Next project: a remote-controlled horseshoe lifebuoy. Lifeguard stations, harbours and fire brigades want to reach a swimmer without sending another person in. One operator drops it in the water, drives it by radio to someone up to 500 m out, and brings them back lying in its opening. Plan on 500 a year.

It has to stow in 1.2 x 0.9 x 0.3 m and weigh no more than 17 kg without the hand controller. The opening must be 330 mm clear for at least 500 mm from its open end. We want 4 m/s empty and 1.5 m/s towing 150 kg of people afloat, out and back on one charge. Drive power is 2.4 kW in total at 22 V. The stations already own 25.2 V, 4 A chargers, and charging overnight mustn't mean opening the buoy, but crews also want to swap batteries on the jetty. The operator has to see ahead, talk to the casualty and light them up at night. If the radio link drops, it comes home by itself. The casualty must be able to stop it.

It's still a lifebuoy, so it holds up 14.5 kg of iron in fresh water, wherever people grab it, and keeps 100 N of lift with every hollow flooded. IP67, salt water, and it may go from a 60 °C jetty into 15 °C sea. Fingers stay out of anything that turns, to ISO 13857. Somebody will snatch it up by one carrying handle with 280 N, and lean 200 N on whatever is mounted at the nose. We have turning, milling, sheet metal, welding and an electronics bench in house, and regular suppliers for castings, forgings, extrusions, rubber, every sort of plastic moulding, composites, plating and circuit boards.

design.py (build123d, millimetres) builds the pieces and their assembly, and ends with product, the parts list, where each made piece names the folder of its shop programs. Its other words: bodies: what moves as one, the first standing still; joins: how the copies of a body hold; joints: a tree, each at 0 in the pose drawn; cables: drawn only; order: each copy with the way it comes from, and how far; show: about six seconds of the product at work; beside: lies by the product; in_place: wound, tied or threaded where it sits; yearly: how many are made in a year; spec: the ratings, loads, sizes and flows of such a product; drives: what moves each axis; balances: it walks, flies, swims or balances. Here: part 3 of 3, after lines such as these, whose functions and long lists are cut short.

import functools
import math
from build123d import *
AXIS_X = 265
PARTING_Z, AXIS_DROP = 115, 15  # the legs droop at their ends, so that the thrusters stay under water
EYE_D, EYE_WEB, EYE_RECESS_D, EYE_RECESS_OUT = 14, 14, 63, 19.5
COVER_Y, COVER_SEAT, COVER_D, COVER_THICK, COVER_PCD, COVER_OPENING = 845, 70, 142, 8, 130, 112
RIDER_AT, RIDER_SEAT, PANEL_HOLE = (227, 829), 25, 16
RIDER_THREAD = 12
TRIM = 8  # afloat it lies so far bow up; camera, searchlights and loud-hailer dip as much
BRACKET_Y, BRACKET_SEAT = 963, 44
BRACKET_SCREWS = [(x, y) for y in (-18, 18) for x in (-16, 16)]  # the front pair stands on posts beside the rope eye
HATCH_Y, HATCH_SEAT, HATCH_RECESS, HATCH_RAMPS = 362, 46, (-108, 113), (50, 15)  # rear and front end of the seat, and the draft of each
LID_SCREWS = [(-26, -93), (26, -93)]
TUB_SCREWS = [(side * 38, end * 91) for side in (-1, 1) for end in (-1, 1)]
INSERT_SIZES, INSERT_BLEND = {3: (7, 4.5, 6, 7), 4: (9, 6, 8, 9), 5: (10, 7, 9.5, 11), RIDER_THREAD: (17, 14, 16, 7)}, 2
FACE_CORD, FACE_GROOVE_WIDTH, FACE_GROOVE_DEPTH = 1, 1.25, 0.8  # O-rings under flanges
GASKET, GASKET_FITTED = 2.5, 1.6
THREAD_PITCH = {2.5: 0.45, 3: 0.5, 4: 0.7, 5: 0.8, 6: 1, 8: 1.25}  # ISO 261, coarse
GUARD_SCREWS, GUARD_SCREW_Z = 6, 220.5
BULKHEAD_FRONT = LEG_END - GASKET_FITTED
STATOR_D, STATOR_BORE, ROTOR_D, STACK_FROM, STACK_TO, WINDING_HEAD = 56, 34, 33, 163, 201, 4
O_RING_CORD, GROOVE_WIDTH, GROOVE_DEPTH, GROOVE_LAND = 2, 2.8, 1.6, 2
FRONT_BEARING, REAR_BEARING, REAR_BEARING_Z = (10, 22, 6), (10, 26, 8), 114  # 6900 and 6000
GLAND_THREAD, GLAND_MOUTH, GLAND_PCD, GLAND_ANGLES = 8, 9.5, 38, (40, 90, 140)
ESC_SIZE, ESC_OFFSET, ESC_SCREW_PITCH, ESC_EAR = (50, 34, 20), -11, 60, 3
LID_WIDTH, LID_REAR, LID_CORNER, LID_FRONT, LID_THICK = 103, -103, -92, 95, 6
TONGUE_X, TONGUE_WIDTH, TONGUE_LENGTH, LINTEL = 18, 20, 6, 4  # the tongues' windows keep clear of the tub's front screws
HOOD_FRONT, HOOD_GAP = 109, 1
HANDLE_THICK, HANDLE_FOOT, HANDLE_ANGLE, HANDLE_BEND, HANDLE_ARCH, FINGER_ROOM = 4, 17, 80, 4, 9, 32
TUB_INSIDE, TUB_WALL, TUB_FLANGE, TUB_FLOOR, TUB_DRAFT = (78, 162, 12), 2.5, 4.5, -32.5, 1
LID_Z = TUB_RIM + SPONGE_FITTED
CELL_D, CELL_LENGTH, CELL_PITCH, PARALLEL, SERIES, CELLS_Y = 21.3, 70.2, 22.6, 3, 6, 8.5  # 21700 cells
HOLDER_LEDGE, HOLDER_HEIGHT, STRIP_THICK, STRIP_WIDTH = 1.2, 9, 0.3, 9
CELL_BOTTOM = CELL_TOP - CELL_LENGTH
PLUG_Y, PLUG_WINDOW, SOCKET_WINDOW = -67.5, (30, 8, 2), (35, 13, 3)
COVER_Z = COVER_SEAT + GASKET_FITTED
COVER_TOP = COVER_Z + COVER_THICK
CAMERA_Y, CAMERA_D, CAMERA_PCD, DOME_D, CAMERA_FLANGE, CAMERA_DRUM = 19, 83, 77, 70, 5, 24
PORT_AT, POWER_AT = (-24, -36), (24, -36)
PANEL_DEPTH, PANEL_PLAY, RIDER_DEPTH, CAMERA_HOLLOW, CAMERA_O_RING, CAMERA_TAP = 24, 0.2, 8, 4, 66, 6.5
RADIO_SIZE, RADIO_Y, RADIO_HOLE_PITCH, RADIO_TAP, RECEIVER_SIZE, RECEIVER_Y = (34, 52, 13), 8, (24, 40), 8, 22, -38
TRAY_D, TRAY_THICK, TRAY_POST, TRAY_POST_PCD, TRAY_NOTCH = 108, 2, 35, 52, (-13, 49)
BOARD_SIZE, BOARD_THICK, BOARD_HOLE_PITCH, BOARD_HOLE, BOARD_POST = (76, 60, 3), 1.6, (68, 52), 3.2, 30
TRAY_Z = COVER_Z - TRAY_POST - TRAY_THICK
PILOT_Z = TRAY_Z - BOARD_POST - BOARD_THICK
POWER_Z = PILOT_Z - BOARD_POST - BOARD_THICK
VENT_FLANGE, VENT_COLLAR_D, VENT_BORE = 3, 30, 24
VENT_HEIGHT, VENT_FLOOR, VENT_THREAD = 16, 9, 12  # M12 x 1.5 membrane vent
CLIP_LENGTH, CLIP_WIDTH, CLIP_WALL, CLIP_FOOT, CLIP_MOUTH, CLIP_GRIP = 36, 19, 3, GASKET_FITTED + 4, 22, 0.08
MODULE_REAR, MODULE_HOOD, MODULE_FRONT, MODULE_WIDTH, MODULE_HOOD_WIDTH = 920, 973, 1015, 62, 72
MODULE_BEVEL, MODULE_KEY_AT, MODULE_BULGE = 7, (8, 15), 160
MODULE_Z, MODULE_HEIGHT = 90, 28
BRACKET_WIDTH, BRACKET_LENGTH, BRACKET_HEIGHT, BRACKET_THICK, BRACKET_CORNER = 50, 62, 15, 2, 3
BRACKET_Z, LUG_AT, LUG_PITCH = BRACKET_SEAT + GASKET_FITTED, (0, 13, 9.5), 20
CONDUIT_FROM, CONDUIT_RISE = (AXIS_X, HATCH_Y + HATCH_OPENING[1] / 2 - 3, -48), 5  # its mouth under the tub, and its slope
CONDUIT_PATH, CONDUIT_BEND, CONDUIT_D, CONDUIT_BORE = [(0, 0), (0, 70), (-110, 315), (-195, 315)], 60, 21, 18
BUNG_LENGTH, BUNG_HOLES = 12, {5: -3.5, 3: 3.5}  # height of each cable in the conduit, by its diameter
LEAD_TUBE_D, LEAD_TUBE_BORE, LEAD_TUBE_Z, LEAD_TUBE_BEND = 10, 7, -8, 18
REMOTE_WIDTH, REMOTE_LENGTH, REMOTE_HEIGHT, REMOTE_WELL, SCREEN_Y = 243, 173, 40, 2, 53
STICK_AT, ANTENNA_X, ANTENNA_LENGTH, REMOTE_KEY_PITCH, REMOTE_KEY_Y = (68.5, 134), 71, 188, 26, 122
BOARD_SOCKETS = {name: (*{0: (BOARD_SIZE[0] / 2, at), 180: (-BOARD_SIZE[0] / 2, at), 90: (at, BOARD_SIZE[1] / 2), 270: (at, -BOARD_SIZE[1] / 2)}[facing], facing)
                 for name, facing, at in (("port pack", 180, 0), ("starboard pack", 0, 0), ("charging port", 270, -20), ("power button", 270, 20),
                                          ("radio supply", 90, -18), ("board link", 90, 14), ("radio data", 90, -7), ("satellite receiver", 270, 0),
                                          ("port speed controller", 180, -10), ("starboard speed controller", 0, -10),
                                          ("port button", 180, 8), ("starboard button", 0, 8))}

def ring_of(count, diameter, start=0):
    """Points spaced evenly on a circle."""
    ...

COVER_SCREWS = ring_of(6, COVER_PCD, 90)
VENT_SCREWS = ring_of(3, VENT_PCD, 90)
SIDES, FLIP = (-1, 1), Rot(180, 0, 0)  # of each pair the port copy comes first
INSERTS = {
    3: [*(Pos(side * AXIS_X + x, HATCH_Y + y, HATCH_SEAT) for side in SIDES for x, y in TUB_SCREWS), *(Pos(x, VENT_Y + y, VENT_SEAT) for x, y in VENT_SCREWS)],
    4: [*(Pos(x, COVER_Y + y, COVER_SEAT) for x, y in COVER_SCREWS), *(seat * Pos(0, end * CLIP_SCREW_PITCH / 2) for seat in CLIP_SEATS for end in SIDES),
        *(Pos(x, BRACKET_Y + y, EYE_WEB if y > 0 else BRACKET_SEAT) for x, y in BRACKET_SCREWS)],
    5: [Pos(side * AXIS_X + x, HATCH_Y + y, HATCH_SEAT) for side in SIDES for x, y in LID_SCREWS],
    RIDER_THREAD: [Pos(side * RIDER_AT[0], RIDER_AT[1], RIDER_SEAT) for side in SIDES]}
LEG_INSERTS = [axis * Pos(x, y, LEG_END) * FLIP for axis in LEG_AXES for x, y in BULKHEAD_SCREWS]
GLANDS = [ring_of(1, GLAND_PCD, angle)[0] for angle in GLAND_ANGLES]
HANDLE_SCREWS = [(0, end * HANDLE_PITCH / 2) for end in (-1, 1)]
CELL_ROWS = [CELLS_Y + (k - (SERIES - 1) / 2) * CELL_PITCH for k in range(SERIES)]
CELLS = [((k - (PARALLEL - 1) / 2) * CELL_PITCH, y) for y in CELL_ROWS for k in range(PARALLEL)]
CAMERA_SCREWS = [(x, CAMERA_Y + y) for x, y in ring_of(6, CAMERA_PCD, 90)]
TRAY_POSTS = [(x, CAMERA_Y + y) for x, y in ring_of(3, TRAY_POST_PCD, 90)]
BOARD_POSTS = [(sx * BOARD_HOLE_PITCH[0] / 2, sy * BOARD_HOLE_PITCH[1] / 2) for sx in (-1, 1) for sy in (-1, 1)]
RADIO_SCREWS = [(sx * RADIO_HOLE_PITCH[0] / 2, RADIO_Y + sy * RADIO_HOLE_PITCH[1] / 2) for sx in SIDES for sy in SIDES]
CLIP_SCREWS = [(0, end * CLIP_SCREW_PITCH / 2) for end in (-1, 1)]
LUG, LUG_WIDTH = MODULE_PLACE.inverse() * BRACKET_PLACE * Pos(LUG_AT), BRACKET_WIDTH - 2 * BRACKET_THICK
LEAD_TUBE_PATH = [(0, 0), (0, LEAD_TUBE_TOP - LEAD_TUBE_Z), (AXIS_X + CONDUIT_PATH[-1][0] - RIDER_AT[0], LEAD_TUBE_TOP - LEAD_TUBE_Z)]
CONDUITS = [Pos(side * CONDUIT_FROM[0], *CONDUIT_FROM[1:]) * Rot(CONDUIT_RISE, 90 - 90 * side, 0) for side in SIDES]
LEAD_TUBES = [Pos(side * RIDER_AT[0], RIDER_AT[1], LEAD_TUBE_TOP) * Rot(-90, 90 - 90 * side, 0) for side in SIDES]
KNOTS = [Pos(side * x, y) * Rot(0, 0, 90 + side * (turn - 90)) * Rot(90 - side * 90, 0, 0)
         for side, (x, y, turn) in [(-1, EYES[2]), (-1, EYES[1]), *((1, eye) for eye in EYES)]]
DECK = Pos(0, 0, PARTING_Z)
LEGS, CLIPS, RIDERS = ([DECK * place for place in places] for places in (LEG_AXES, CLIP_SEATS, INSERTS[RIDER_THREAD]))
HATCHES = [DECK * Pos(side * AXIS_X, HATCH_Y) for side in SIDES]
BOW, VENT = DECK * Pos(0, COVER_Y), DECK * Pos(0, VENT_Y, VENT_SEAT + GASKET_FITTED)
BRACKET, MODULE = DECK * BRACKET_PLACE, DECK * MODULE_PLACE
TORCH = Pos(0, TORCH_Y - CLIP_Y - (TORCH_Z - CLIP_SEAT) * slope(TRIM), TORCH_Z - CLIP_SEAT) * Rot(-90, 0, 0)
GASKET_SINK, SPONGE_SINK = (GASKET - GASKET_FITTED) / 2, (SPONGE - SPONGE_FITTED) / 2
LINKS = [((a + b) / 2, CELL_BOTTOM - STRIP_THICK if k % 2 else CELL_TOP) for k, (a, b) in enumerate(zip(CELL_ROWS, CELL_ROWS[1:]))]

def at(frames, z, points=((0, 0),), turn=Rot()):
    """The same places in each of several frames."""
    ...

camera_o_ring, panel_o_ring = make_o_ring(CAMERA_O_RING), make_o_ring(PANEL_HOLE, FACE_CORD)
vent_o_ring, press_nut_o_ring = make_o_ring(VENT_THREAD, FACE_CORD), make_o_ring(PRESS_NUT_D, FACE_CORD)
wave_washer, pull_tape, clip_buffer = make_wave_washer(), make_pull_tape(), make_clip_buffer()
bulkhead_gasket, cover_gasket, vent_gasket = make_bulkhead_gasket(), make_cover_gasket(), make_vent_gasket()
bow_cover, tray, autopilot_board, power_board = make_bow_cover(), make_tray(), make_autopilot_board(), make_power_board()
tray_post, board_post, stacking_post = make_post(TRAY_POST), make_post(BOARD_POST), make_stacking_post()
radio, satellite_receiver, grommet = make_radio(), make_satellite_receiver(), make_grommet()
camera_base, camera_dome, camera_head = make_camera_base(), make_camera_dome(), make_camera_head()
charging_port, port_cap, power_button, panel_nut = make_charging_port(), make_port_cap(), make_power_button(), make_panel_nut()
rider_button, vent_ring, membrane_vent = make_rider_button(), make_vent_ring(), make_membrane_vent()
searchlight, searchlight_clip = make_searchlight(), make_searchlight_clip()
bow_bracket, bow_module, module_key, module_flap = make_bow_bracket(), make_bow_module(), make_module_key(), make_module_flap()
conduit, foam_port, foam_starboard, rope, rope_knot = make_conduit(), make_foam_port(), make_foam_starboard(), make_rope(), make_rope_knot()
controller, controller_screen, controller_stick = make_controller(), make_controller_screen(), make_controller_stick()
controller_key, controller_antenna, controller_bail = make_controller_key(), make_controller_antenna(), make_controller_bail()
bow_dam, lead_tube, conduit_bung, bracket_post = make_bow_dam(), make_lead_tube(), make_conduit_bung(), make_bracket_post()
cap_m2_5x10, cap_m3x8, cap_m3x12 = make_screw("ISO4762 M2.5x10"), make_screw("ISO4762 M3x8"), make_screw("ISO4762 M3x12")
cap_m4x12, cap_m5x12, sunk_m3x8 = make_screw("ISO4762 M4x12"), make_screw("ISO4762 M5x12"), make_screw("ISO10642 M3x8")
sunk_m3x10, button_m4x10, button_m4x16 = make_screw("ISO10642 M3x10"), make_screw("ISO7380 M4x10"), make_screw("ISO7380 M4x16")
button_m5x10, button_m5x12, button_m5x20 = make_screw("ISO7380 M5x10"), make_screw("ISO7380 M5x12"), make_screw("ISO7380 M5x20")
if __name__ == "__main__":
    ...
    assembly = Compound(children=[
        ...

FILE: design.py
        *[place * button_m5x10 for place in at(HATCHES, LID_Z + LID_THICK + HANDLE_THICK, HANDLE_SCREWS)],  # Handle screw
        *[place * button_m5x20 for place in at(HATCHES, LID_Z + LID_THICK, LID_SCREWS)],  # Lid screw

        BOW * Pos(0, 0, COVER_SEAT - GASKET_SINK) * cover_gasket,  # Cover gasket-1
        BOW * Pos(0, 0, COVER_Z) * bow_cover,  # Bow cover-1
        *[place * button_m4x16 for place in at([BOW], COVER_TOP, COVER_SCREWS)],  # Cover screw
        BOW * Pos(0, CAMERA_Y, COVER_TOP) * camera_base,  # Camera base-1
        BOW * Pos(0, CAMERA_Y, COVER_TOP + CAMERA_DRUM) * camera_head,  # Camera head-1
        BOW * Pos(0, CAMERA_Y, COVER_TOP + CAMERA_DRUM) * camera_dome,  # Camera dome-1
        BOW * Pos(0, CAMERA_Y, COVER_TOP + GROOVE_DEPTH / 2) * camera_o_ring,  # Camera O-ring-1
        *[place * cap_m2_5x10 for place in at([BOW], COVER_TOP + CAMERA_FLANGE, CAMERA_SCREWS)],  # Camera screw
        BOW * Pos(*PORT_AT, COVER_TOP) * charging_port,  # Charging port-1
        BOW * Pos(*PORT_AT, COVER_TOP) * port_cap,  # Port cap-1
        BOW * Pos(*POWER_AT, COVER_TOP) * power_button,  # Power button-1
        *[place * panel_o_ring for place in at([BOW], COVER_TOP + FACE_GROOVE_DEPTH / 2, [PORT_AT, POWER_AT])],  # Panel O-ring
        *[place * panel_nut for place in at([BOW], COVER_Z, [PORT_AT, POWER_AT], FLIP)],  # Panel nut
        *[place * cap_m3x12 for place in at([BOW], COVER_TOP, TRAY_POSTS)],  # Post screw
        *[place * tray_post for place in at([BOW], COVER_Z - TRAY_POST, TRAY_POSTS)],  # Tray post
        BOW * Pos(0, 0, TRAY_Z) * tray,  # Tray-1
        *[place * grommet for place in at([BOW], TRAY_Z, [PORT_AT, POWER_AT])],  # Grommet
        *[place * cap_m3x8 for place in at([BOW], TRAY_Z, TRAY_POSTS, FLIP)],  # Tray screw
        BOW * Pos(0, 0, TRAY_Z + TRAY_THICK) * radio,  # Radio-1
        *[place * cap_m3x8 for place in at([BOW], TRAY_Z, RADIO_SCREWS, FLIP)],  # Radio screw
        BOW * Pos(0, RECEIVER_Y, TRAY_Z + TRAY_THICK) * satellite_receiver,  # Satellite receiver-1
        *[place * cap_m3x8 for place in at([BOW], TRAY_Z + TRAY_THICK, BOARD_POSTS)],  # Stack screw
        *[place * board_post for place in at([BOW], TRAY_Z - BOARD_POST, BOARD_POSTS)],  # Board post
        BOW * Pos(0, 0, PILOT_Z) * autopilot_board,  # Autopilot board-1
        *[place * stacking_post for place in at([BOW], PILOT_Z - BOARD_POST, BOARD_POSTS)],  # Stacking post
        BOW * Pos(0, 0, POWER_Z) * power_board,  # Power board-1
        *[place * cap_m3x8 for place in at([BOW], POWER_Z, BOARD_POSTS, FLIP)],  # Board screw

        VENT * Pos(0, 0, GASKET_SINK - GASKET) * vent_gasket,  # Vent gasket-1
        VENT * vent_ring,  # Vent ring-1
        VENT * Pos(0, 0, VENT_FLOOR) * membrane_vent,  # Membrane vent-1
        VENT * Pos(0, 0, VENT_FLOOR + FACE_GROOVE_DEPTH / 2) * vent_o_ring,  # Vent O-ring-1
        *[place * cap_m3x8 for place in at([VENT], VENT_FLANGE, VENT_SCREWS)],  # Vent screw
        *[place * rider_button for place in at(RIDERS, GASKET_FITTED)],  # Rider button
        *[place * vent_o_ring for place in at(RIDERS, GASKET_FITTED + FACE_GROOVE_DEPTH / 2)],  # Button O-ring
        *[place * searchlight_clip for place in CLIPS],  # Searchlight clip
        *[place * cap_m4x12 for place in at(CLIPS, CLIP_FOOT, CLIP_SCREWS)],  # Clip screw
        *[place * clip_buffer for place in at(CLIPS, CLIP_FOOT)],  # Clip buffer
        *[place * TORCH * searchlight for place in CLIPS],  # Searchlight
        *[place * bracket_post for place in at([BRACKET], EYE_WEB - BRACKET_SEAT, BRACKET_SCREWS[2:])],  # Bracket post
        BRACKET * bow_bracket,  # Bow bracket-1
        *[place * button_m4x10 for place in at([BRACKET], BRACKET_THICK, BRACKET_SCREWS)],  # Bracket screw
        MODULE * bow_module,  # Bow module-1
        *[MODULE * Pos(side * MODULE_KEY_AT[0], MODULE_KEY_AT[1], MODULE_HEIGHT / 2) * module_key for side in SIDES],  # Module key
        MODULE * Pos((MODULE_BEVEL - MODULE_WIDTH) / 2, MODULE_KEY_AT[1], (MODULE_HEIGHT - MODULE_BEVEL) / 2) * Rot(0, -45, 0) * module_flap,  # Module flap-1
        *[BRACKET * Pos(LUG_AT) * Pos(side * BRACKET_WIDTH / 2, end * LUG_PITCH / 2) * Rot(0, side * 90, 0) * button_m4x10 for side in SIDES for end in SIDES],  # Module screw
        DECK * rope,  # Rope-1
        *[DECK * place * rope_knot for place in KNOTS],  # Rope knot

        Pos(0, 0, 0) * controller,  # Hand controller-1
        Pos(0, SCREEN_Y, REMOTE_HEIGHT - REMOTE_WELL) * controller_screen,  # Controller screen-1
        *[Pos(side * STICK_AT[0], STICK_AT[1], REMOTE_HEIGHT - REMOTE_WELL) * controller_stick for side in SIDES],  # Controller stick
        *[Pos(k * REMOTE_KEY_PITCH, REMOTE_KEY_Y, REMOTE_HEIGHT) * controller_key for k in (-1, 0, 1)],  # Controller key
        *[Pos(side * ANTENNA_X, REMOTE_LENGTH, REMOTE_HEIGHT / 2) * Rot(-90, 0, 0) * controller_antenna for side in SIDES],  # Controller antenna
        Pos(0, REMOTE_LENGTH, REMOTE_HEIGHT / 2) * controller_bail,  # Controller bail-1
    ])


# ---------------------------------------------------------------- product
UP, DOWN, FORE, AFT = [0, 0, 1], [0, 0, -1], [0, 1, 0], [0, -1, 0]
SIDE_NAMES, PROPELLERS = ("port", "starboard"), ("Propeller left-1", "Propeller right-1")
MOTOR = "frameless brushless motor 56 x 38, 250 rpm/V, 22 V 1200 W"
CAMERA = "sealed dome camera 12 V 3 W, smoked"
PORT = "sealed M16 charging socket 30 V 5 A with tethered cap"
HAILER = "sealed loud-hailer 10 W with its own walkie-talkie receiver, cell, protection and switch"
REMOTE = "hand controller 2.4 GHz with video screen and its own cells"
STAINLESS, BLACK, ORANGE = "stainless steel", "black plastic", "#ff5a1f plastic"


def copies(name, count=1, side=0):
    return [f"{name}-{side * count + k + 1}" for k in range(count)]


def made(folder, material, finish, **more):
    return {"folder": folder, "material": material, "finish": finish, **more}


def bought(name, material, finish, grams, **more):
    return {"bought": name, "material": material, "finish": finish, "grams": grams, **more}


def thread_along_z(male, diameter, z0, z1, pitch=None):
    return {"male": male, "d": diameter, "pitch": pitch or THREAD_PITCH[diameter], "from": [0, 0, z0], "to": [0, 0, z1]}


def listed(vector):
    return [round(value, 3) for value in vector]


def put(names, way=None, travel=40):
    return {"put": names, "from": way, "travel": travel} if way else {"put": names}


def put_radially(names, travel=25):
    return [put([name], listed((x, 0, -y)), travel) for name, (x, y) in zip(names, ring_of(len(names), 2))]


def cable(diameter, colour, frame, *stations, side=1):
    """A cable through points with their directions, given in a frame; side -1 mirrors it."""
    place = lambda x, y, z: (frame * Pos(side * x, y, z)).position
    return {"d": diameter, "finish": f"{colour} rubber",
            "through": [["hull", listed(place(*point)), listed((place(*way) - place(0, 0, 0)).normalized())] for point, way in stations]}

def leg_cables(k):
    """Loops under the tub and in the bow let the thruster and the cover be drawn out and unplugged."""
    side, leg, hatch = SIDES[k], LEGS[k], HATCHES[k]
    face, loop, inboard, outboard = BULKHEAD_FRONT + ESC_SIZE[2], 14, (-1, 0, 0), (1, 0, 0)
    low, socket, tub = TUB_FLOOR - 14, HATCH_Y + PLUG_Y + SOCKET_WINDOW[1] / 2, HATCH_Y - TUB_INSIDE[1] / 2
    guard_y, lead_z, strip_x = CELLS_Y - SERIES * CELL_PITCH / 2 - 0.5, CELL_BOTTOM - STRIP_THICK - 2, CELLS[0][0] - STRIP_WIDTH / 2
    on_board = lambda name, z: [(Vector(point) + Vector(0, COVER_Y), way) for point, way in [into_socket(name, z)]]

    def to_bow(diameter, rise):
        way = through_tube(CONDUITS[1] * Pos(0, 0, BUNG_HOLES[diameter]), CONDUIT_PATH, CONDUIT_BEND)
        turns = [((-44, 0, 0), inboard), ((-62, -18, rise), AFT), ((-42, -36, 2 * rise), outboard), ((-18, -8, 3 * rise), FORE)]
        return way + [(way[-1][0] + Vector(step), heading) for step, heading in turns]

    return [
        *(cable(4, colour, leg, ((x, y, STACK_TO + WINDING_HEAD), UP), ((x, y, face + 1), UP), ((x, y - loop, face + 1 + loop), AFT), ((x, y - 2 * loop, face), DOWN))
          for colour, (x, y) in zip(("yellow", "blue", "orange"), GLANDS)),
        *(cable(5, colour, DECK * Pos(side * AXIS_X, 0), ((6, socket, low), FORE), ((6, HATCH_Y - 16, low), FORE), ((22, HATCH_Y, low + 2), (1, 0, 0.1)),
                ((38, HATCH_Y - 16, low + 5), AFT), ((23, tub, low + 8), AFT), ((21, face, -AXIS_DROP), AFT), side=pole)
          for colour, pole in (("red", 1), ("black", -1))),
        cable(5, "black", DECK, ((AXIS_X, socket, low), FORE), *to_bow(5, -3), ((66, COVER_Y - 22, POWER_Z), FORE), *on_board("starboard pack", POWER_Z), side=side),
        cable(3, "grey", DECK, ((AXIS_X - 7, face, -AXIS_DROP - 2), FORE), ((AXIS_X - 7, tub, low - 3), (0, 1, -0.8)), ((AXIS_X - 7, socket, low - 10), FORE),
              ((AXIS_X - 8, HATCH_Y, low - 7), (0, 1, 0.2)), ((AXIS_X - 7, HATCH_Y + 50, low + 2), (0.2, 1, 0.1)), *to_bow(3, 5),
              ((60, COVER_Y - 28, PILOT_Z + 2), FORE), *on_board("starboard speed controller", PILOT_Z), side=side),
        cable(3, "grey", DECK, ((*RIDER_AT, RIDER_SEAT + GASKET_FITTED - RIDER_DEPTH), DOWN), *through_tube(LEAD_TUBES[1], LEAD_TUBE_PATH, LEAD_TUBE_BEND)[1:],
              ((52, COVER_Y + 2, LEAD_TUBE_Z), FORE), ((48, COVER_Y + 50, LEAD_TUBE_Z), FORE), ((60, COVER_Y + 64, 0), (1, 0, 0.6)),
              ((72, COVER_Y + 50, PILOT_Z + 4), AFT), *on_board("starboard button", PILOT_Z), side=side),
        cable(4, "red", hatch, ((23, CELL_ROWS[0], lead_z), AFT), ((23, guard_y, lead_z), AFT)),
        cable(4, "black", hatch, ((-22, CELL_ROWS[-1], lead_z), AFT), ((-22, CELL_ROWS[-2] + 6, lead_z - 2), AFT), ((-22, guard_y, lead_z - 2), AFT)),
        *(cable(0.6, "white", hatch * Pos(strip_x, 0, z + rise), ((0, y, 0), inboard), ((-out, y - out, 0), AFT), ((-out, guard_y + 9, 0), AFT), ((3 - out, guard_y, 0), AFT))
          for (y, z), out, rise in zip(LINKS, (2.5, 2.5, 3.5, 3.5, 4.5), (0.6, -0.3, 0.6, -0.3, 0.6)))]


def through_tube(place, corners, bend):
    """Stations along the middle of a tube."""
    path = Wire(FilletPolyline(*corners, radius=bend).edges()).moved(place)
    return [(path @ share, path % share) for share in sorted(path.param_at_point(corner) for corner in path.vertices())]


def into_socket(name, board_z):
    """The end of a cable in one of the boards' sockets, from the middle of the cover."""
    x, y, facing = BOARD_SOCKETS[name]
    inward = Vector(-1, 0).rotate(Axis.Z, facing)
    return Vector(x, y, board_z + BOARD_THICK + 2.5) + inward * 5, inward


def bow_cables():
    top = TRAY_Z + TRAY_THICK
    link, way = into_socket("board link", POWER_Z)
    return [
        *(cable(diameter, "black", BOW, ((x, y, COVER_TOP - PANEL_DEPTH), DOWN), ((x, y, TRAY_Z), DOWN), ((x, y - 12, POWER_Z + 22), DOWN), into_socket(name, POWER_Z))
          for name, diameter, (x, y) in (("charging port", 4, PORT_AT), ("power button", 3, POWER_AT))),
        *(cable(2.5, colour, BOW, ((x, RADIO_Y + RADIO_SIZE[1] / 2, top + 9), FORE), ((x, TRAY_NOTCH[1], top - 6), DOWN), into_socket(name, z))
          for name, colour, x, z in (("radio supply", "red", TRAY_NOTCH[0] - 2, POWER_Z), ("radio data", "grey", TRAY_NOTCH[0] + 2, PILOT_Z))),
        cable(2, "grey", BOW, ((RECEIVER_SIZE / 2, RECEIVER_Y, top + 6), (1, 0, 0.3)), ((RECEIVER_SIZE / 2 + 10, RECEIVER_Y, top - 2), DOWN),
              ((10, RECEIVER_Y - 8, PILOT_Z + 10), (-1, 0, -0.7)), into_socket("satellite receiver", PILOT_Z)),
        cable(3, "grey", BOW, (link, -way), (link + Vector(0, 20, (PILOT_Z - POWER_Z) / 2), UP), into_socket("board link", PILOT_Z)),
        cable(4, "black", BOW, ((0, CAMERA_Y, COVER_TOP + CAMERA_HOLLOW), DOWN), ((0, CAMERA_Y, top + RADIO_SIZE[2]), DOWN))]


def leg_joins(k):
    """The vanes are welded by ultrasound and the strips by laser; gasket, pads, patch and tape are self-adhesive.
    The rotor is bonded against its shoulder with high-strength retaining compound for 175 C, with activator on the stainless seat."""
    one = lambda name: f"{name}-{k + 1}"
    cells, links = copies("Cell", SERIES * PARALLEL, k), copies("Link strip", SERIES - 1, k)
    rows = [cells[row * PARALLEL:(row + 1) * PARALLEL] for row in range(SERIES)]
    return [
        *([one(a), one(b), how] for a, b, how in (
            ("Stator", "Motor housing", "glue"), ("Rotor", "Shaft", "glue"), ("Front bearing inner ring", "Shaft", "press"),
            ("Rear bearing inner ring", "Shaft", "press"), ("Pull tape", "Pack case", "glue"), ("Lid gasket", "Battery tub", "glue"), ("Clip buffer", "Searchlight clip", "glue"),
            ("Drive pin", "Shaft", "press"), ("Outlet vanes", "Guard", "weld"), ("Pack socket", "Battery tub", "glue"), ("Pack plug", "Pack case", "glue"),
            ("Protection module", "Pack case", "glue"), ("Pack top", "Pack case", "glue"), ("Searchlight", "Searchlight clip", "snap"),
            ("Pack pad", "Battery tub", "glue"), ("Lid gap pad", "Battery lid", "glue"), ("Burst patch", "Pack top", "glue"), ("Conduit bung", "Conduit", "press"))),
        *([name, one("Pack top"), "glue"] for name in copies("Cell gap pad", PARALLEL, k)),
        *([name, one("Tail cone"), "press"] for name in copies("Lip seal", 2, k)),
        *([name, one("Battery lid"), "press"] for name in copies("Press nut", 2, k)),
        *([strip, name, "weld"] for row, strip in enumerate(links) for name in rows[row] + rows[row + 1]),
        *([strip, name, "weld"] for strip, row in zip(copies("End strip", 2, k), (rows[0], rows[-1])) for name in row),
        *([one(name), f"Foam {SIDE_NAMES[k]}-1", "glue"] for name in ("Conduit", "Lead tube", "Bow dam"))]  # the foam itself sticks to them as it rises


def thruster_order(k):
    of, side = lambda name, count=1: copies(name, count, k), SIDE_NAMES[k]
    return [
        {"group": f"{side} shaft", "steps": [
            put(of("Shaft")), put(of("Rear bearing outer ring") + of("Rear bearing inner ring"), AFT, 115), put(of("Shaft circlip"), AFT, 110)]},
        {"group": f"{side} tail", "steps": [
            put(of("Tail cone")), *(put([name], FORE, 80) for name in of("Lip seal", 2)), put(of("Rear O-ring"), FORE),
            put([f"@{side} shaft"], FORE, 160), put(of("Bore circlip"), FORE, 100), put(of("Rotor"), FORE, 70),
            put(of("Front bearing outer ring") + of("Front bearing inner ring"), FORE), put(of("Thrust washer"), AFT, 50), *put_radially(of("Drive pin"))]},
        {"group": f"{side} bulkhead", "steps": [put(of("Bulkhead")), put(of("Front O-ring") + of("Wave washer"), AFT)]},
        {"group": f"{side} pod", "steps": [
            put(of("Motor housing")), put(of("Stator"), FORE, 80), put([f"@{side} bulkhead"], FORE), put(of("Flange screw", 4), AFT, 90),
            put([f"@{side} tail"], AFT, 90), *put_radially(of("Band screw", 4)),
            put(of("Lead gland", 3), FORE), put(of("Speed controller"), FORE), put(of("Ear screw", 2), FORE)]},
        put(of("Bulkhead gasket"), AFT), put([f"@{side} pod"], AFT, 60), put(of("Bulkhead screw", 6), AFT, 60),
        put([PROPELLERS[k]], AFT, 70), put(of("Propeller washer"), AFT), put(of("Propeller nut"), AFT),
        {"group": f"{side} guard", "steps": [put(of("Guard")), put(of("Outlet vanes"), AFT)]},
        put([f"@{side} guard"], AFT, 230), *put_radially(of("Guard screw", GUARD_SCREWS))]


def tub_order(k):
    of, side = lambda name, count=1: copies(name, count, k), SIDE_NAMES[k]
    return [{"group": f"{side} tub", "steps": [put(of("Battery tub")), put(of("Pack socket") + of("Pack pad"), UP, 120)]},
            {"put": of("Conduit bung"), "path": [listed(Vector(0, -30).rotate(Axis.X, CONDUIT_RISE)), [0, 0, 140]]},
            put(of("Tub gasket"), UP), put([f"@{side} tub"], UP, 140), put(of("Tub screw", len(TUB_SCREWS)), UP, 50)]


def pack_order(k):
    of, side = lambda name, count=1: copies(name, count, k), SIDE_NAMES[k]
    links = of("Link strip", SERIES - 1)
    return [
        {"group": f"{side} cells", "steps": [
            put(of("Cell holder", 2)[:1]), put(of("Cell", SERIES * PARALLEL), UP), put(of("Cell holder", 2)[1:], UP),
            put(links[::2], UP), put(links[1::2] + of("End strip", 2), DOWN)]},
        {"group": f"{side} pack", "steps": [
            put(of("Pack case")), put(of("Pack plug"), UP, 100), put([f"@{side} cells"], UP, 100), put(of("Protection module"), UP, 100),
            put(of("Cell gap pad", PARALLEL), UP), put(of("Pack top"), UP), put(of("Burst patch"), UP), put(of("Pull tape"), AFT, 80)]},
        {"group": f"{side} lid", "steps": [
            put(of("Battery lid")), put(of("Press nut O-ring", 2), DOWN), put(of("Press nut", 2) + of("Lid gap pad"), DOWN),
            put(of("Strap handle"), UP), put(of("Handle screw", 2), UP)]},
        put(of("Lid gasket"), UP), put([f"@{side} pack"], UP, 140),
        {"put": [f"@{side} lid"], "path": [[0, -2 * TONGUE_LENGTH, 0], [0, 0, 60]],  # hooked under the hood, then swung down
         "turn": {"at": listed((HATCHES[k] * Pos(0, LID_FRONT + HOOD_GAP, LID_Z + LID_THICK)).position), "axis": [1, 0, 0], "angle": -10}},
        put(of("Lid screw", 2), UP, 50)]


MOULDED_IN = [*(name for size in (3, 4, 5) for name in copies(f"Insert M{size}", len(INSERTS[size]))),
              *copies("Leg insert", len(LEG_INSERTS)), *copies("Button bush", 2)]
OFF_CLIP = listed(Vector(UP).rotate(Axis.X, -TRIM))
CAMERA_PARTS = ["Camera base-1", "Camera head-1", "Camera dome-1"]
MODULE_PARTS = ["Bow module-1", "Module flap-1", *copies("Module key", 2)]
REMOTE_PARTS = ["Hand controller-1", "Controller screen-1", "Controller bail-1",
                *copies("Controller stick", 2), *copies("Controller key", 3), *copies("Controller antenna", 2)]

product = {
    "name": "Remote-controlled rescue lifebuoy",
    "yearly": 500,
    "pieces": {
        "Hull": made("hull", "HDPE", "#d8232f plastic"),
        "Guard": made("guard", "PA6-GF30", BLACK),
        "Outlet vanes": made("outlet_vanes", "PA6-GF30", BLACK),
        "Propeller left": made("propeller_left", "PA6-GF30", BLACK),
        "Propeller right": made("propeller_right", "PA6-GF30", BLACK),
        "Bulkhead": made("bulkhead", "aluminium 6061-T6", "aluminium"),
        "Motor housing": made("motor_housing", "aluminium 6061-T6", "aluminium"),
        "Tail cone": made("tail_cone", "aluminium 6061-T6", "aluminium"),
        "Shaft": made("shaft", "stainless steel 316", STAINLESS),
        "Bulkhead gasket": made("bulkhead_gasket", "foam", "black rubber"),
        "Cover gasket": made("cover_gasket", "foam", "black rubber"),
        "Vent gasket": made("vent_gasket", "foam", "black rubber"),
        "Tub gasket": made("tub_gasket", "foam", "black rubber"),
        "Lid gasket": made("lid_gasket", "foam", "black rubber"),
        "Pack pad": made("pack_pad", "foam", "black rubber"),
        "Bow dam": made("bow_dam", "foam", "white rubber"),
        "Battery tub": made("battery_tub", "ASA", BLACK),
        "Battery lid": made("battery_lid", "aluminium 5052-H32", "black paint"),
        "Strap handle": made("strap_handle", "stainless steel 316", STAINLESS),
        "Pack case": made("pack_case", "PC-ABS V0", "dark grey plastic"),
        "Pack top": made("pack_top", "aluminium 5052-H32", "aluminium"),
        # The strips are cut from strip that comes nickel-plated, not plated after cutting
        "Link strip": made("link_strip", "copper", "nickel"),
        "End strip": made("end_strip", "copper", "nickel"),
        "Bow cover": made("bow_cover", "ASA", "#2c2c2e plastic"),
        "Tray": made("tray", "aluminium 5052-H32", "aluminium"),
        "Autopilot board": made("autopilot_board", "FR4", "green plastic"),
        "Power board": made("power_board", "FR4", "green plastic"),
        "Searchlight clip": made("searchlight_clip", "PA6-GF30", BLACK),
        "Bow bracket": made("bow_bracket", "stainless steel 316", STAINLESS),
        "Vent ring": made("vent_ring", "stainless steel 316", STAINLESS),

        "Stator": bought(MOTOR, "steel", "copper", 400),
        "Rotor": bought(MOTOR, "steel", "blackened steel", 200),
        "Speed controller": bought("potted sensorless speed controller 26 V 100 A, reversible, with plugs, on an aluminium base", "aluminium", "#2a4f9c paint", 85),
        "Lip seal": bought("shaft seal DIN 3760 A 10 x 22 x 7 with stainless spring", "rubber NBR", "black rubber", 3),  # the pair is packed with marine grease
        "Lead gland": bought("sealed lead-through M8 for a 4 mm lead", "brass", "nickel", 6, threads=[thread_along_z(True, GLAND_THREAD, 0, -6)]),
        "Cell": bought("tabless lithium-ion cell 21700, 3.6 V 4 Ah 45 A, 7 milliohm", "steel", "#8fa39a plastic", 68),
        "Cell holder": bought("holder for 3 x 6 cells 21700", "ABS", BLACK, 25),
        "Protection module": bought("battery protection module 6S 80 A with balancer, thermistor, 100 A fuse, solid-state main switch with precharge, "
                                    "a 3 A fuse on its auxiliary pole and a 7.5 A fuse on its charging pole", "aluminium", "#b02a22 paint", 90),
        "Pack plug": bought("blade plug 2 poles of 100 A and 4 of 10 A", "PA6", "yellow plastic", 12),
        "Pack socket": bought("blade socket 2 poles of 100 A and 4 of 10 A", "PA6", "yellow plastic", 16),
        "Radio": bought("control and video radio 2.4 GHz, 12 V 6 W, with two antennas", "aluminium", "dark grey paint", 55,
                        threads=[{**thread_along_z(False, 3, 0, 0), "from": [x, y, 0], "to": [x, y, RADIO_TAP]} for x, y in RADIO_SCREWS]),
        "Satellite receiver": bought("satellite receiver with compass 5 V 0.25 W", "ABS", "#c9b48a plastic", 14),
        "Camera base": bought(CAMERA, "aluminium", "black paint", 120),
        "Camera head": bought(CAMERA, "ABS", BLACK, 55),
        "Camera dome": bought(CAMERA, "PC", "#1d1f22 plastic", 25),
        "Charging port": bought(PORT, "brass", BLACK, 18, threads=[thread_along_z(True, PANEL_HOLE, 0, -13, 1)]),
        "Port cap": bought(PORT, "PA6", "#1f2fd0 plastic", 3),
        "Power button": bought("sealed latching push switch M16, 36 V 2 A", STAINLESS, "white plastic", 18, threads=[thread_along_z(True, PANEL_HOLE, 0, -13, 1)]),
        "Panel nut": bought("panel nut M16 x 1", "brass", "nickel", 3, threads=[thread_along_z(False, PANEL_HOLE, 0, 3, 1)]),
        "Rider button": bought("sealed push switch M12 with blue lamp, 5 V", STAINLESS, "#2f7fe0 plastic", 9, threads=[thread_along_z(True, RIDER_THREAD, 0, -RIDER_DEPTH, 1)]),
        "Membrane vent": bought("PTFE membrane vent M12 x 1.5", "PA6", BLACK, 3, threads=[thread_along_z(True, VENT_THREAD, 0, -8, 1.5)]),
        "Searchlight": bought("diving torch 5 W with its own cell, protection and switch", "aluminium", "#55504e paint", 130),
        "Bow module": bought(HAILER, "ABS", "#2b2d33 plastic", 170, threads=[
            {**thread_along_z(False, 4, 0, 0), **{word: listed((LUG * Pos(side * LUG_WIDTH / 2, end * LUG_PITCH / 2)).position)
                                                  for word, side in (("from", -1), ("to", 1))}} for end in SIDES]),
        "Module key": bought(HAILER, "ABS", "light grey plastic", 1),
        "Module flap": bought(HAILER, "ABS", "light grey plastic", 1),
        "Rope": bought("three-strand polypropylene rope 10 mm", "PP rope", ORANGE, 85),
        "Rope knot": bought("lashing of three-strand polypropylene rope 10 mm", "PP rope", ORANGE, 12),
        "Conduit": bought("flexible conduit 21 mm", "PA6", BLACK, 26, flexible=True),
        "Lead tube": bought("nylon tube 10 x 7", "PA6", BLACK, 8, flexible=True),
        "Conduit bung": bought("slit sealing insert for conduit 21 mm, two holes", "rubber EPDM", "black rubber", 4),
        "Foam port": bought("two-part resin for rigid closed-cell polyurethane foam, 35 kg/m3", "rigid polyurethane resin", "#e8dca8 plastic", 372),
        "Foam starboard": bought("two-part resin for rigid closed-cell polyurethane foam, 35 kg/m3", "rigid polyurethane resin", "#e8dca8 plastic", 372),
        "Hand controller": bought(REMOTE, "ABS", "#303032 plastic", 830),
        "Controller screen": bought(REMOTE, "glass", "#56706e plastic", 80),
        "Controller stick": bought(REMOTE, "ABS", BLACK, 20),
        "Controller key": bought(REMOTE, "ABS", "light grey plastic", 1),
        "Controller antenna": bought(REMOTE, "ABS", BLACK, 18),
        "Controller bail": bought(REMOTE, STAINLESS, "chrome", 12),
        "Press nut": bought("knurled, flanged blind press-in nut M5", STAINLESS, STAINLESS, 1.5, threads=[thread_along_z(False, 5, LID_THICK, -0.8)]),
        "Tray post": bought("hexagon spacer M3 x 35", "brass", "brass", 6, threads=[thread_along_z(False, 3, 0, TRAY_POST)]),
        "Board post": bought("hexagon spacer M3 x 30", "brass", "brass", 5, threads=[thread_along_z(False, 3, 0, BOARD_POST)]),
        "Stacking post": bought("hexagon spacer M3 x 30 with stud", "brass", "brass", 6,
                                threads=[thread_along_z(False, 3, 0, 8), thread_along_z(True, 3, BOARD_POST, BOARD_POST + 6)]),
        "Bracket post": bought("hexagon spacer M4 x 30 with stud", "stainless steel 316", STAINLESS, 9,
                               threads=[thread_along_z(True, 4, 0, -8), thread_along_z(False, 4, BRACKET_SEAT - EYE_WEB, 18)]),
        "Wave washer": bought("wave spring washer for a 22 mm bearing seat, 30 N at 1.5 mm", "spring steel", "blackened steel", 0.3, flexible=True),
        "Shaft circlip": bought("circlip DIN 471 10 x 1", "spring steel", "blackened steel", 0.4, flexible=True),
        "Bore circlip": bought("circlip DIN 472 26 x 1.2", "spring steel", "blackened steel", 2, flexible=True),
        "Thrust washer": bought("washer DIN 1440 8 x 16 x 2", "stainless steel 316", STAINLESS, 2.4),
        "Propeller washer": bought("large washer ISO 7093 6.4 x 18 x 1.6", "stainless steel 316", STAINLESS, 2.8),
        "Cell gap pad": bought("soft insulating thermal gap pad 2 mm, 3 W/mK, cut to size", "silicone", "grey rubber", 7),
        "Lid gap pad": bought("soft thermal gap pad 2.5 mm, 3 W/mK, tacky on one side, cut to size", "silicone", "grey rubber", 24),
        "Burst patch": bought("self-adhesive burst foil 16 mm, opens at 0.5 bar", "aluminium", "aluminium", 0.1),
        "Drive pin": bought("centre-grooved pin ISO 8742 3 x 16, cold-drawn A4", "stainless steel 316", STAINLESS, 0.9),
        "Pull tape": bought("polyester tape 14 mm, one half self-adhesive", "webbing", ORANGE, 0.6),
        "Grommet": bought("cable grommet 12 mm for a 16 mm hole", "rubber EPDM", "black rubber", 0.8),
        "Clip buffer": bought("rubber cord 10 mm, cut to length", "rubber EPDM", "black rubber", 1.2),
        **{name: bought(f"knurled blind mould-in insert M{size}, {grade}", material, finish, size - 1.5,
                        threads=[thread_along_z(False, size, GASKET_FITTED, 1 - INSERT_SIZES[size][3])])
           for name, size, grade, material, finish in (*((f"Insert M{size}", size, "naval brass", "brass", "brass") for size in (3, 4, 5)),
                                                       ("Leg insert", 5, "A4", "stainless steel 316", STAINLESS))},
        "Button bush": bought("knurled mould-in bush M12 x 1, naval brass", "brass", "nickel", 6,
                              threads=[thread_along_z(False, RIDER_THREAD, GASKET_FITTED, -INSERT_SIZES[RIDER_THREAD][3], 1)]),
        **{f"{end} bearing {ring} ring": {"bought": f"BEARING {size}"} for end, size in (("Front", 6900), ("Rear", 6000)) for ring in ("inner", "outer")},
        "Front O-ring": {"bought": "ORING 52x2", "material": "rubber NBR"},
        "Rear O-ring": {"bought": "ORING 50x2", "material": "rubber NBR"},
        **{name: {"bought": f"ORING {size}", "material": "rubber EPDM"} for name, size in {
            "Camera O-ring": "66x2", "Panel O-ring": "16x1", "Vent O-ring": "12x1", "Button O-ring": "12x1", "Press nut O-ring": "7x1"}.items()},
        **{name: {"bought": size, "material": "stainless steel 316", "finish": STAINLESS} for name, size in {
            "Propeller nut": "ISO7040 M6", "Bulkhead screw": "ISO4762 M5x12", "Radio screw": "ISO4762 M3x8",
            "Ear screw": "ISO4762 M3x8", "Flange screw": "ISO4762 M4x12", "Band screw": "ISO10642 M3x8", "Guard screw": "ISO7380 M5x12",
            "Tub screw": "ISO10642 M3x10", "Handle screw": "ISO7380 M5x10", "Lid screw": "ISO7380 M5x20", "Cover screw": "ISO7380 M4x16",
            "Camera screw": "ISO4762 M2.5x10", "Post screw": "ISO4762 M3x12", "Tray screw": "ISO4762 M3x8", "Stack screw": "ISO4762 M3x8",
            "Board screw": "ISO4762 M3x8", "Vent screw": "ISO4762 M3x8", "Clip screw": "ISO4762 M4x12", "Bracket screw": "ISO7380 M4x10",
            "Module screw": "ISO7380 M4x10"}.items()}},
    "bodies": {"hull": ["Hull-1"], **{f"{side} rotor": [PROPELLERS[k], *(f"{name}-{k + 1}" for name in (
        "Shaft", "Rotor", "Front bearing inner ring", "Rear bearing inner ring", "Shaft circlip", "Thrust washer", "Drive pin", "Propeller washer", "Propeller nut"))]
        for k, side in enumerate(SIDE_NAMES)}},
    "joins": [*leg_joins(0), *leg_joins(1),
              *([name, other, "tie"] for name in copies("Rope knot", len(KNOTS)) for other in ("Hull-1", "Rope-1")),
              *([name, "Bow module-1", "glue"] for name in MODULE_PARTS[1:]),
              ["Satellite receiver-1", "Tray-1", "glue"]],
    "joints": [{"name": f"{name} propeller", "type": "hinge", "on": "hull", "moves": f"{name} rotor",
                "at": [side * AXIS_X, REAR_BEARING_Z, PARTING_Z - AXIS_DROP], "axis": FORE} for side, name in zip(SIDES, SIDE_NAMES)],
    # Direct drive: 0.038 N m/A gives 2.1 N m at 55 A and 3 N m at 80 A; 250 rpm/V gives 5500 rpm at 22 V without load.
    # At full throttle a propeller takes about 2 N m at 4500 rpm for 190 N at rest, and gives 130 N at 2 m/s and 60 N at 5 m/s.
    "drives": [{"joint": f"{name} propeller", "by": [f"Stator-{k + 1}", f"Rotor-{k + 1}"], "rated": 2.1, "peak": 3, "speed": 33000}
               for k, name in enumerate(SIDE_NAMES)],
    # Rails: 22 V, 55 A (80 A peak) from each 6S3P pack through its protection module, fuse, plug and socket; two 5 mm leads to its speed controller.
    #        22 V, 1.5 A from both packs through the pack cables to the power board, which also passes the charger's 25.2 V, 4 A to them.
    #        Either pack may take all 4 A, by a 10 A diode and doubled contacts; the board's 5 A fuse opens before the pack's 7.5 A.
    #        12 V, 1 A from the power board to the radio, and from there to the camera. 5 V, 0.4 A over the board link to the autopilot,
    #        which makes 3.3 V and feeds the satellite receiver and the lamps of the rider's buttons.
    # Motors: each has a 100 A sensorless speed controller and three 4 mm phase leads; no brakes or encoders. Throttle comes from the autopilot.
    # Sensors: gyroscope on the autopilot; satellite receiver with compass, radio data and the rider's buttons each on a cable to it.
    # Stop: the power button opens the main switch of both packs through the pack cables; either rider's button alone stops both motors.
    # Searchlights, loud-hailer and hand controller have cells of their own. The operator speaks through the loud-hailer by walkie-talkie.
    "cables": [*leg_cables(0), *leg_cables(1), *bow_cables()],
    "order": [
        put(["Hull-1", *MOULDED_IN]), {"put": copies("Bow dam", 2), "in_place": "opened"},
        {"put": copies("Conduit", 2) + copies("Lead tube", 2), "in_place": "threaded"}, {"put": ["Foam port-1", "Foam starboard-1"], "in_place": "poured"},
        *tub_order(0), *tub_order(1), *thruster_order(0), *thruster_order(1),
        put(copies("Button O-ring", 2), UP, 70), put(copies("Rider button", 2), UP, 70), put(["Vent gasket-1"], UP), put(["Vent ring-1"], UP), put(["Vent O-ring-1"], UP),
        put(["Membrane vent-1", *copies("Vent screw", 3)], UP),
        {"group": "tray", "steps": [put(["Tray-1"]), put(copies("Grommet", 2), UP),
                                    put(["Radio-1", "Satellite receiver-1", *copies("Tray post", 3)], UP), put(copies("Tray screw", 3), DOWN),
                                    put(copies("Radio screw", 4) + copies("Board post", 4), DOWN), put(copies("Stack screw", 4), UP), put(["Autopilot board-1"], DOWN),
                                    put(copies("Stacking post", 4), DOWN), put(["Power board-1"], DOWN), put(copies("Board screw", 4), DOWN)]},
        {"group": "cover", "steps": [put(["Bow cover-1"]), put(["Camera O-ring-1", *copies("Panel O-ring", 2)], UP),
                                     put(["Charging port-1", "Port cap-1"], UP), put(["Power button-1"], UP), put(copies("Panel nut", 2), DOWN),
                                     put(["@tray"], DOWN), put(copies("Post screw", 3), UP), put(CAMERA_PARTS, UP), put(copies("Camera screw", 6), UP, 80)]},
        put(["Cover gasket-1"], UP), put(["@cover"], UP, 130), put(copies("Cover screw", 6), UP, 90),
        put(copies("Searchlight clip", 2), OFF_CLIP, 60), put(copies("Clip screw", 4) + copies("Clip buffer", 2), OFF_CLIP, 70), put(copies("Searchlight", 2), OFF_CLIP),
        put(copies("Bracket post", 2), UP, 70), put(["Bow bracket-1"], UP), put(copies("Bracket screw", len(BRACKET_SCREWS)), UP), put(MODULE_PARTS, UP),
        put(copies("Module screw", 2), [-1, 0, 0], 15), put(copies("Module screw", 2, 1), [1, 0, 0], 15),
        {"put": copies("Rope knot", len(KNOTS)), "in_place": "tied"}, {"put": ["Rope-1"], "in_place": "threaded"},
        *pack_order(0), *pack_order(1), put(REMOTE_PARTS, UP)],
    "show": [{"move": {"port propeller": -1440, "starboard propeller": 1440}, "seconds": 3, "steady": True},
             {"move": {"port propeller": -2160, "starboard propeller": 720}, "seconds": 1.5, "steady": True},
             {"move": {"port propeller": -1440, "starboard propeller": 0}, "seconds": 1.5, "steady": True}],
    "balances": True,  # it floats
    "beside": REMOTE_PARTS,
    "spec": {"grams": 15600, "volts": 22, "watts": 2400, "ip": 67,
             # Loads: the buoy snatched up by one handle, a hand leaning on the bow module, and the motor's peak torque.
             "loads": [{"on": "Strap handle-1", "newtons": 280, "way": UP},
                       {"on": "Bow module-1", "newtons": 200, "way": DOWN, "at": listed((MODULE * Pos(0, MODULE_FRONT - MODULE_REAR - 10, MODULE_HEIGHT / 2)).position)},
                       {"joint": "port propeller", "newton_metres": 3}]},
}
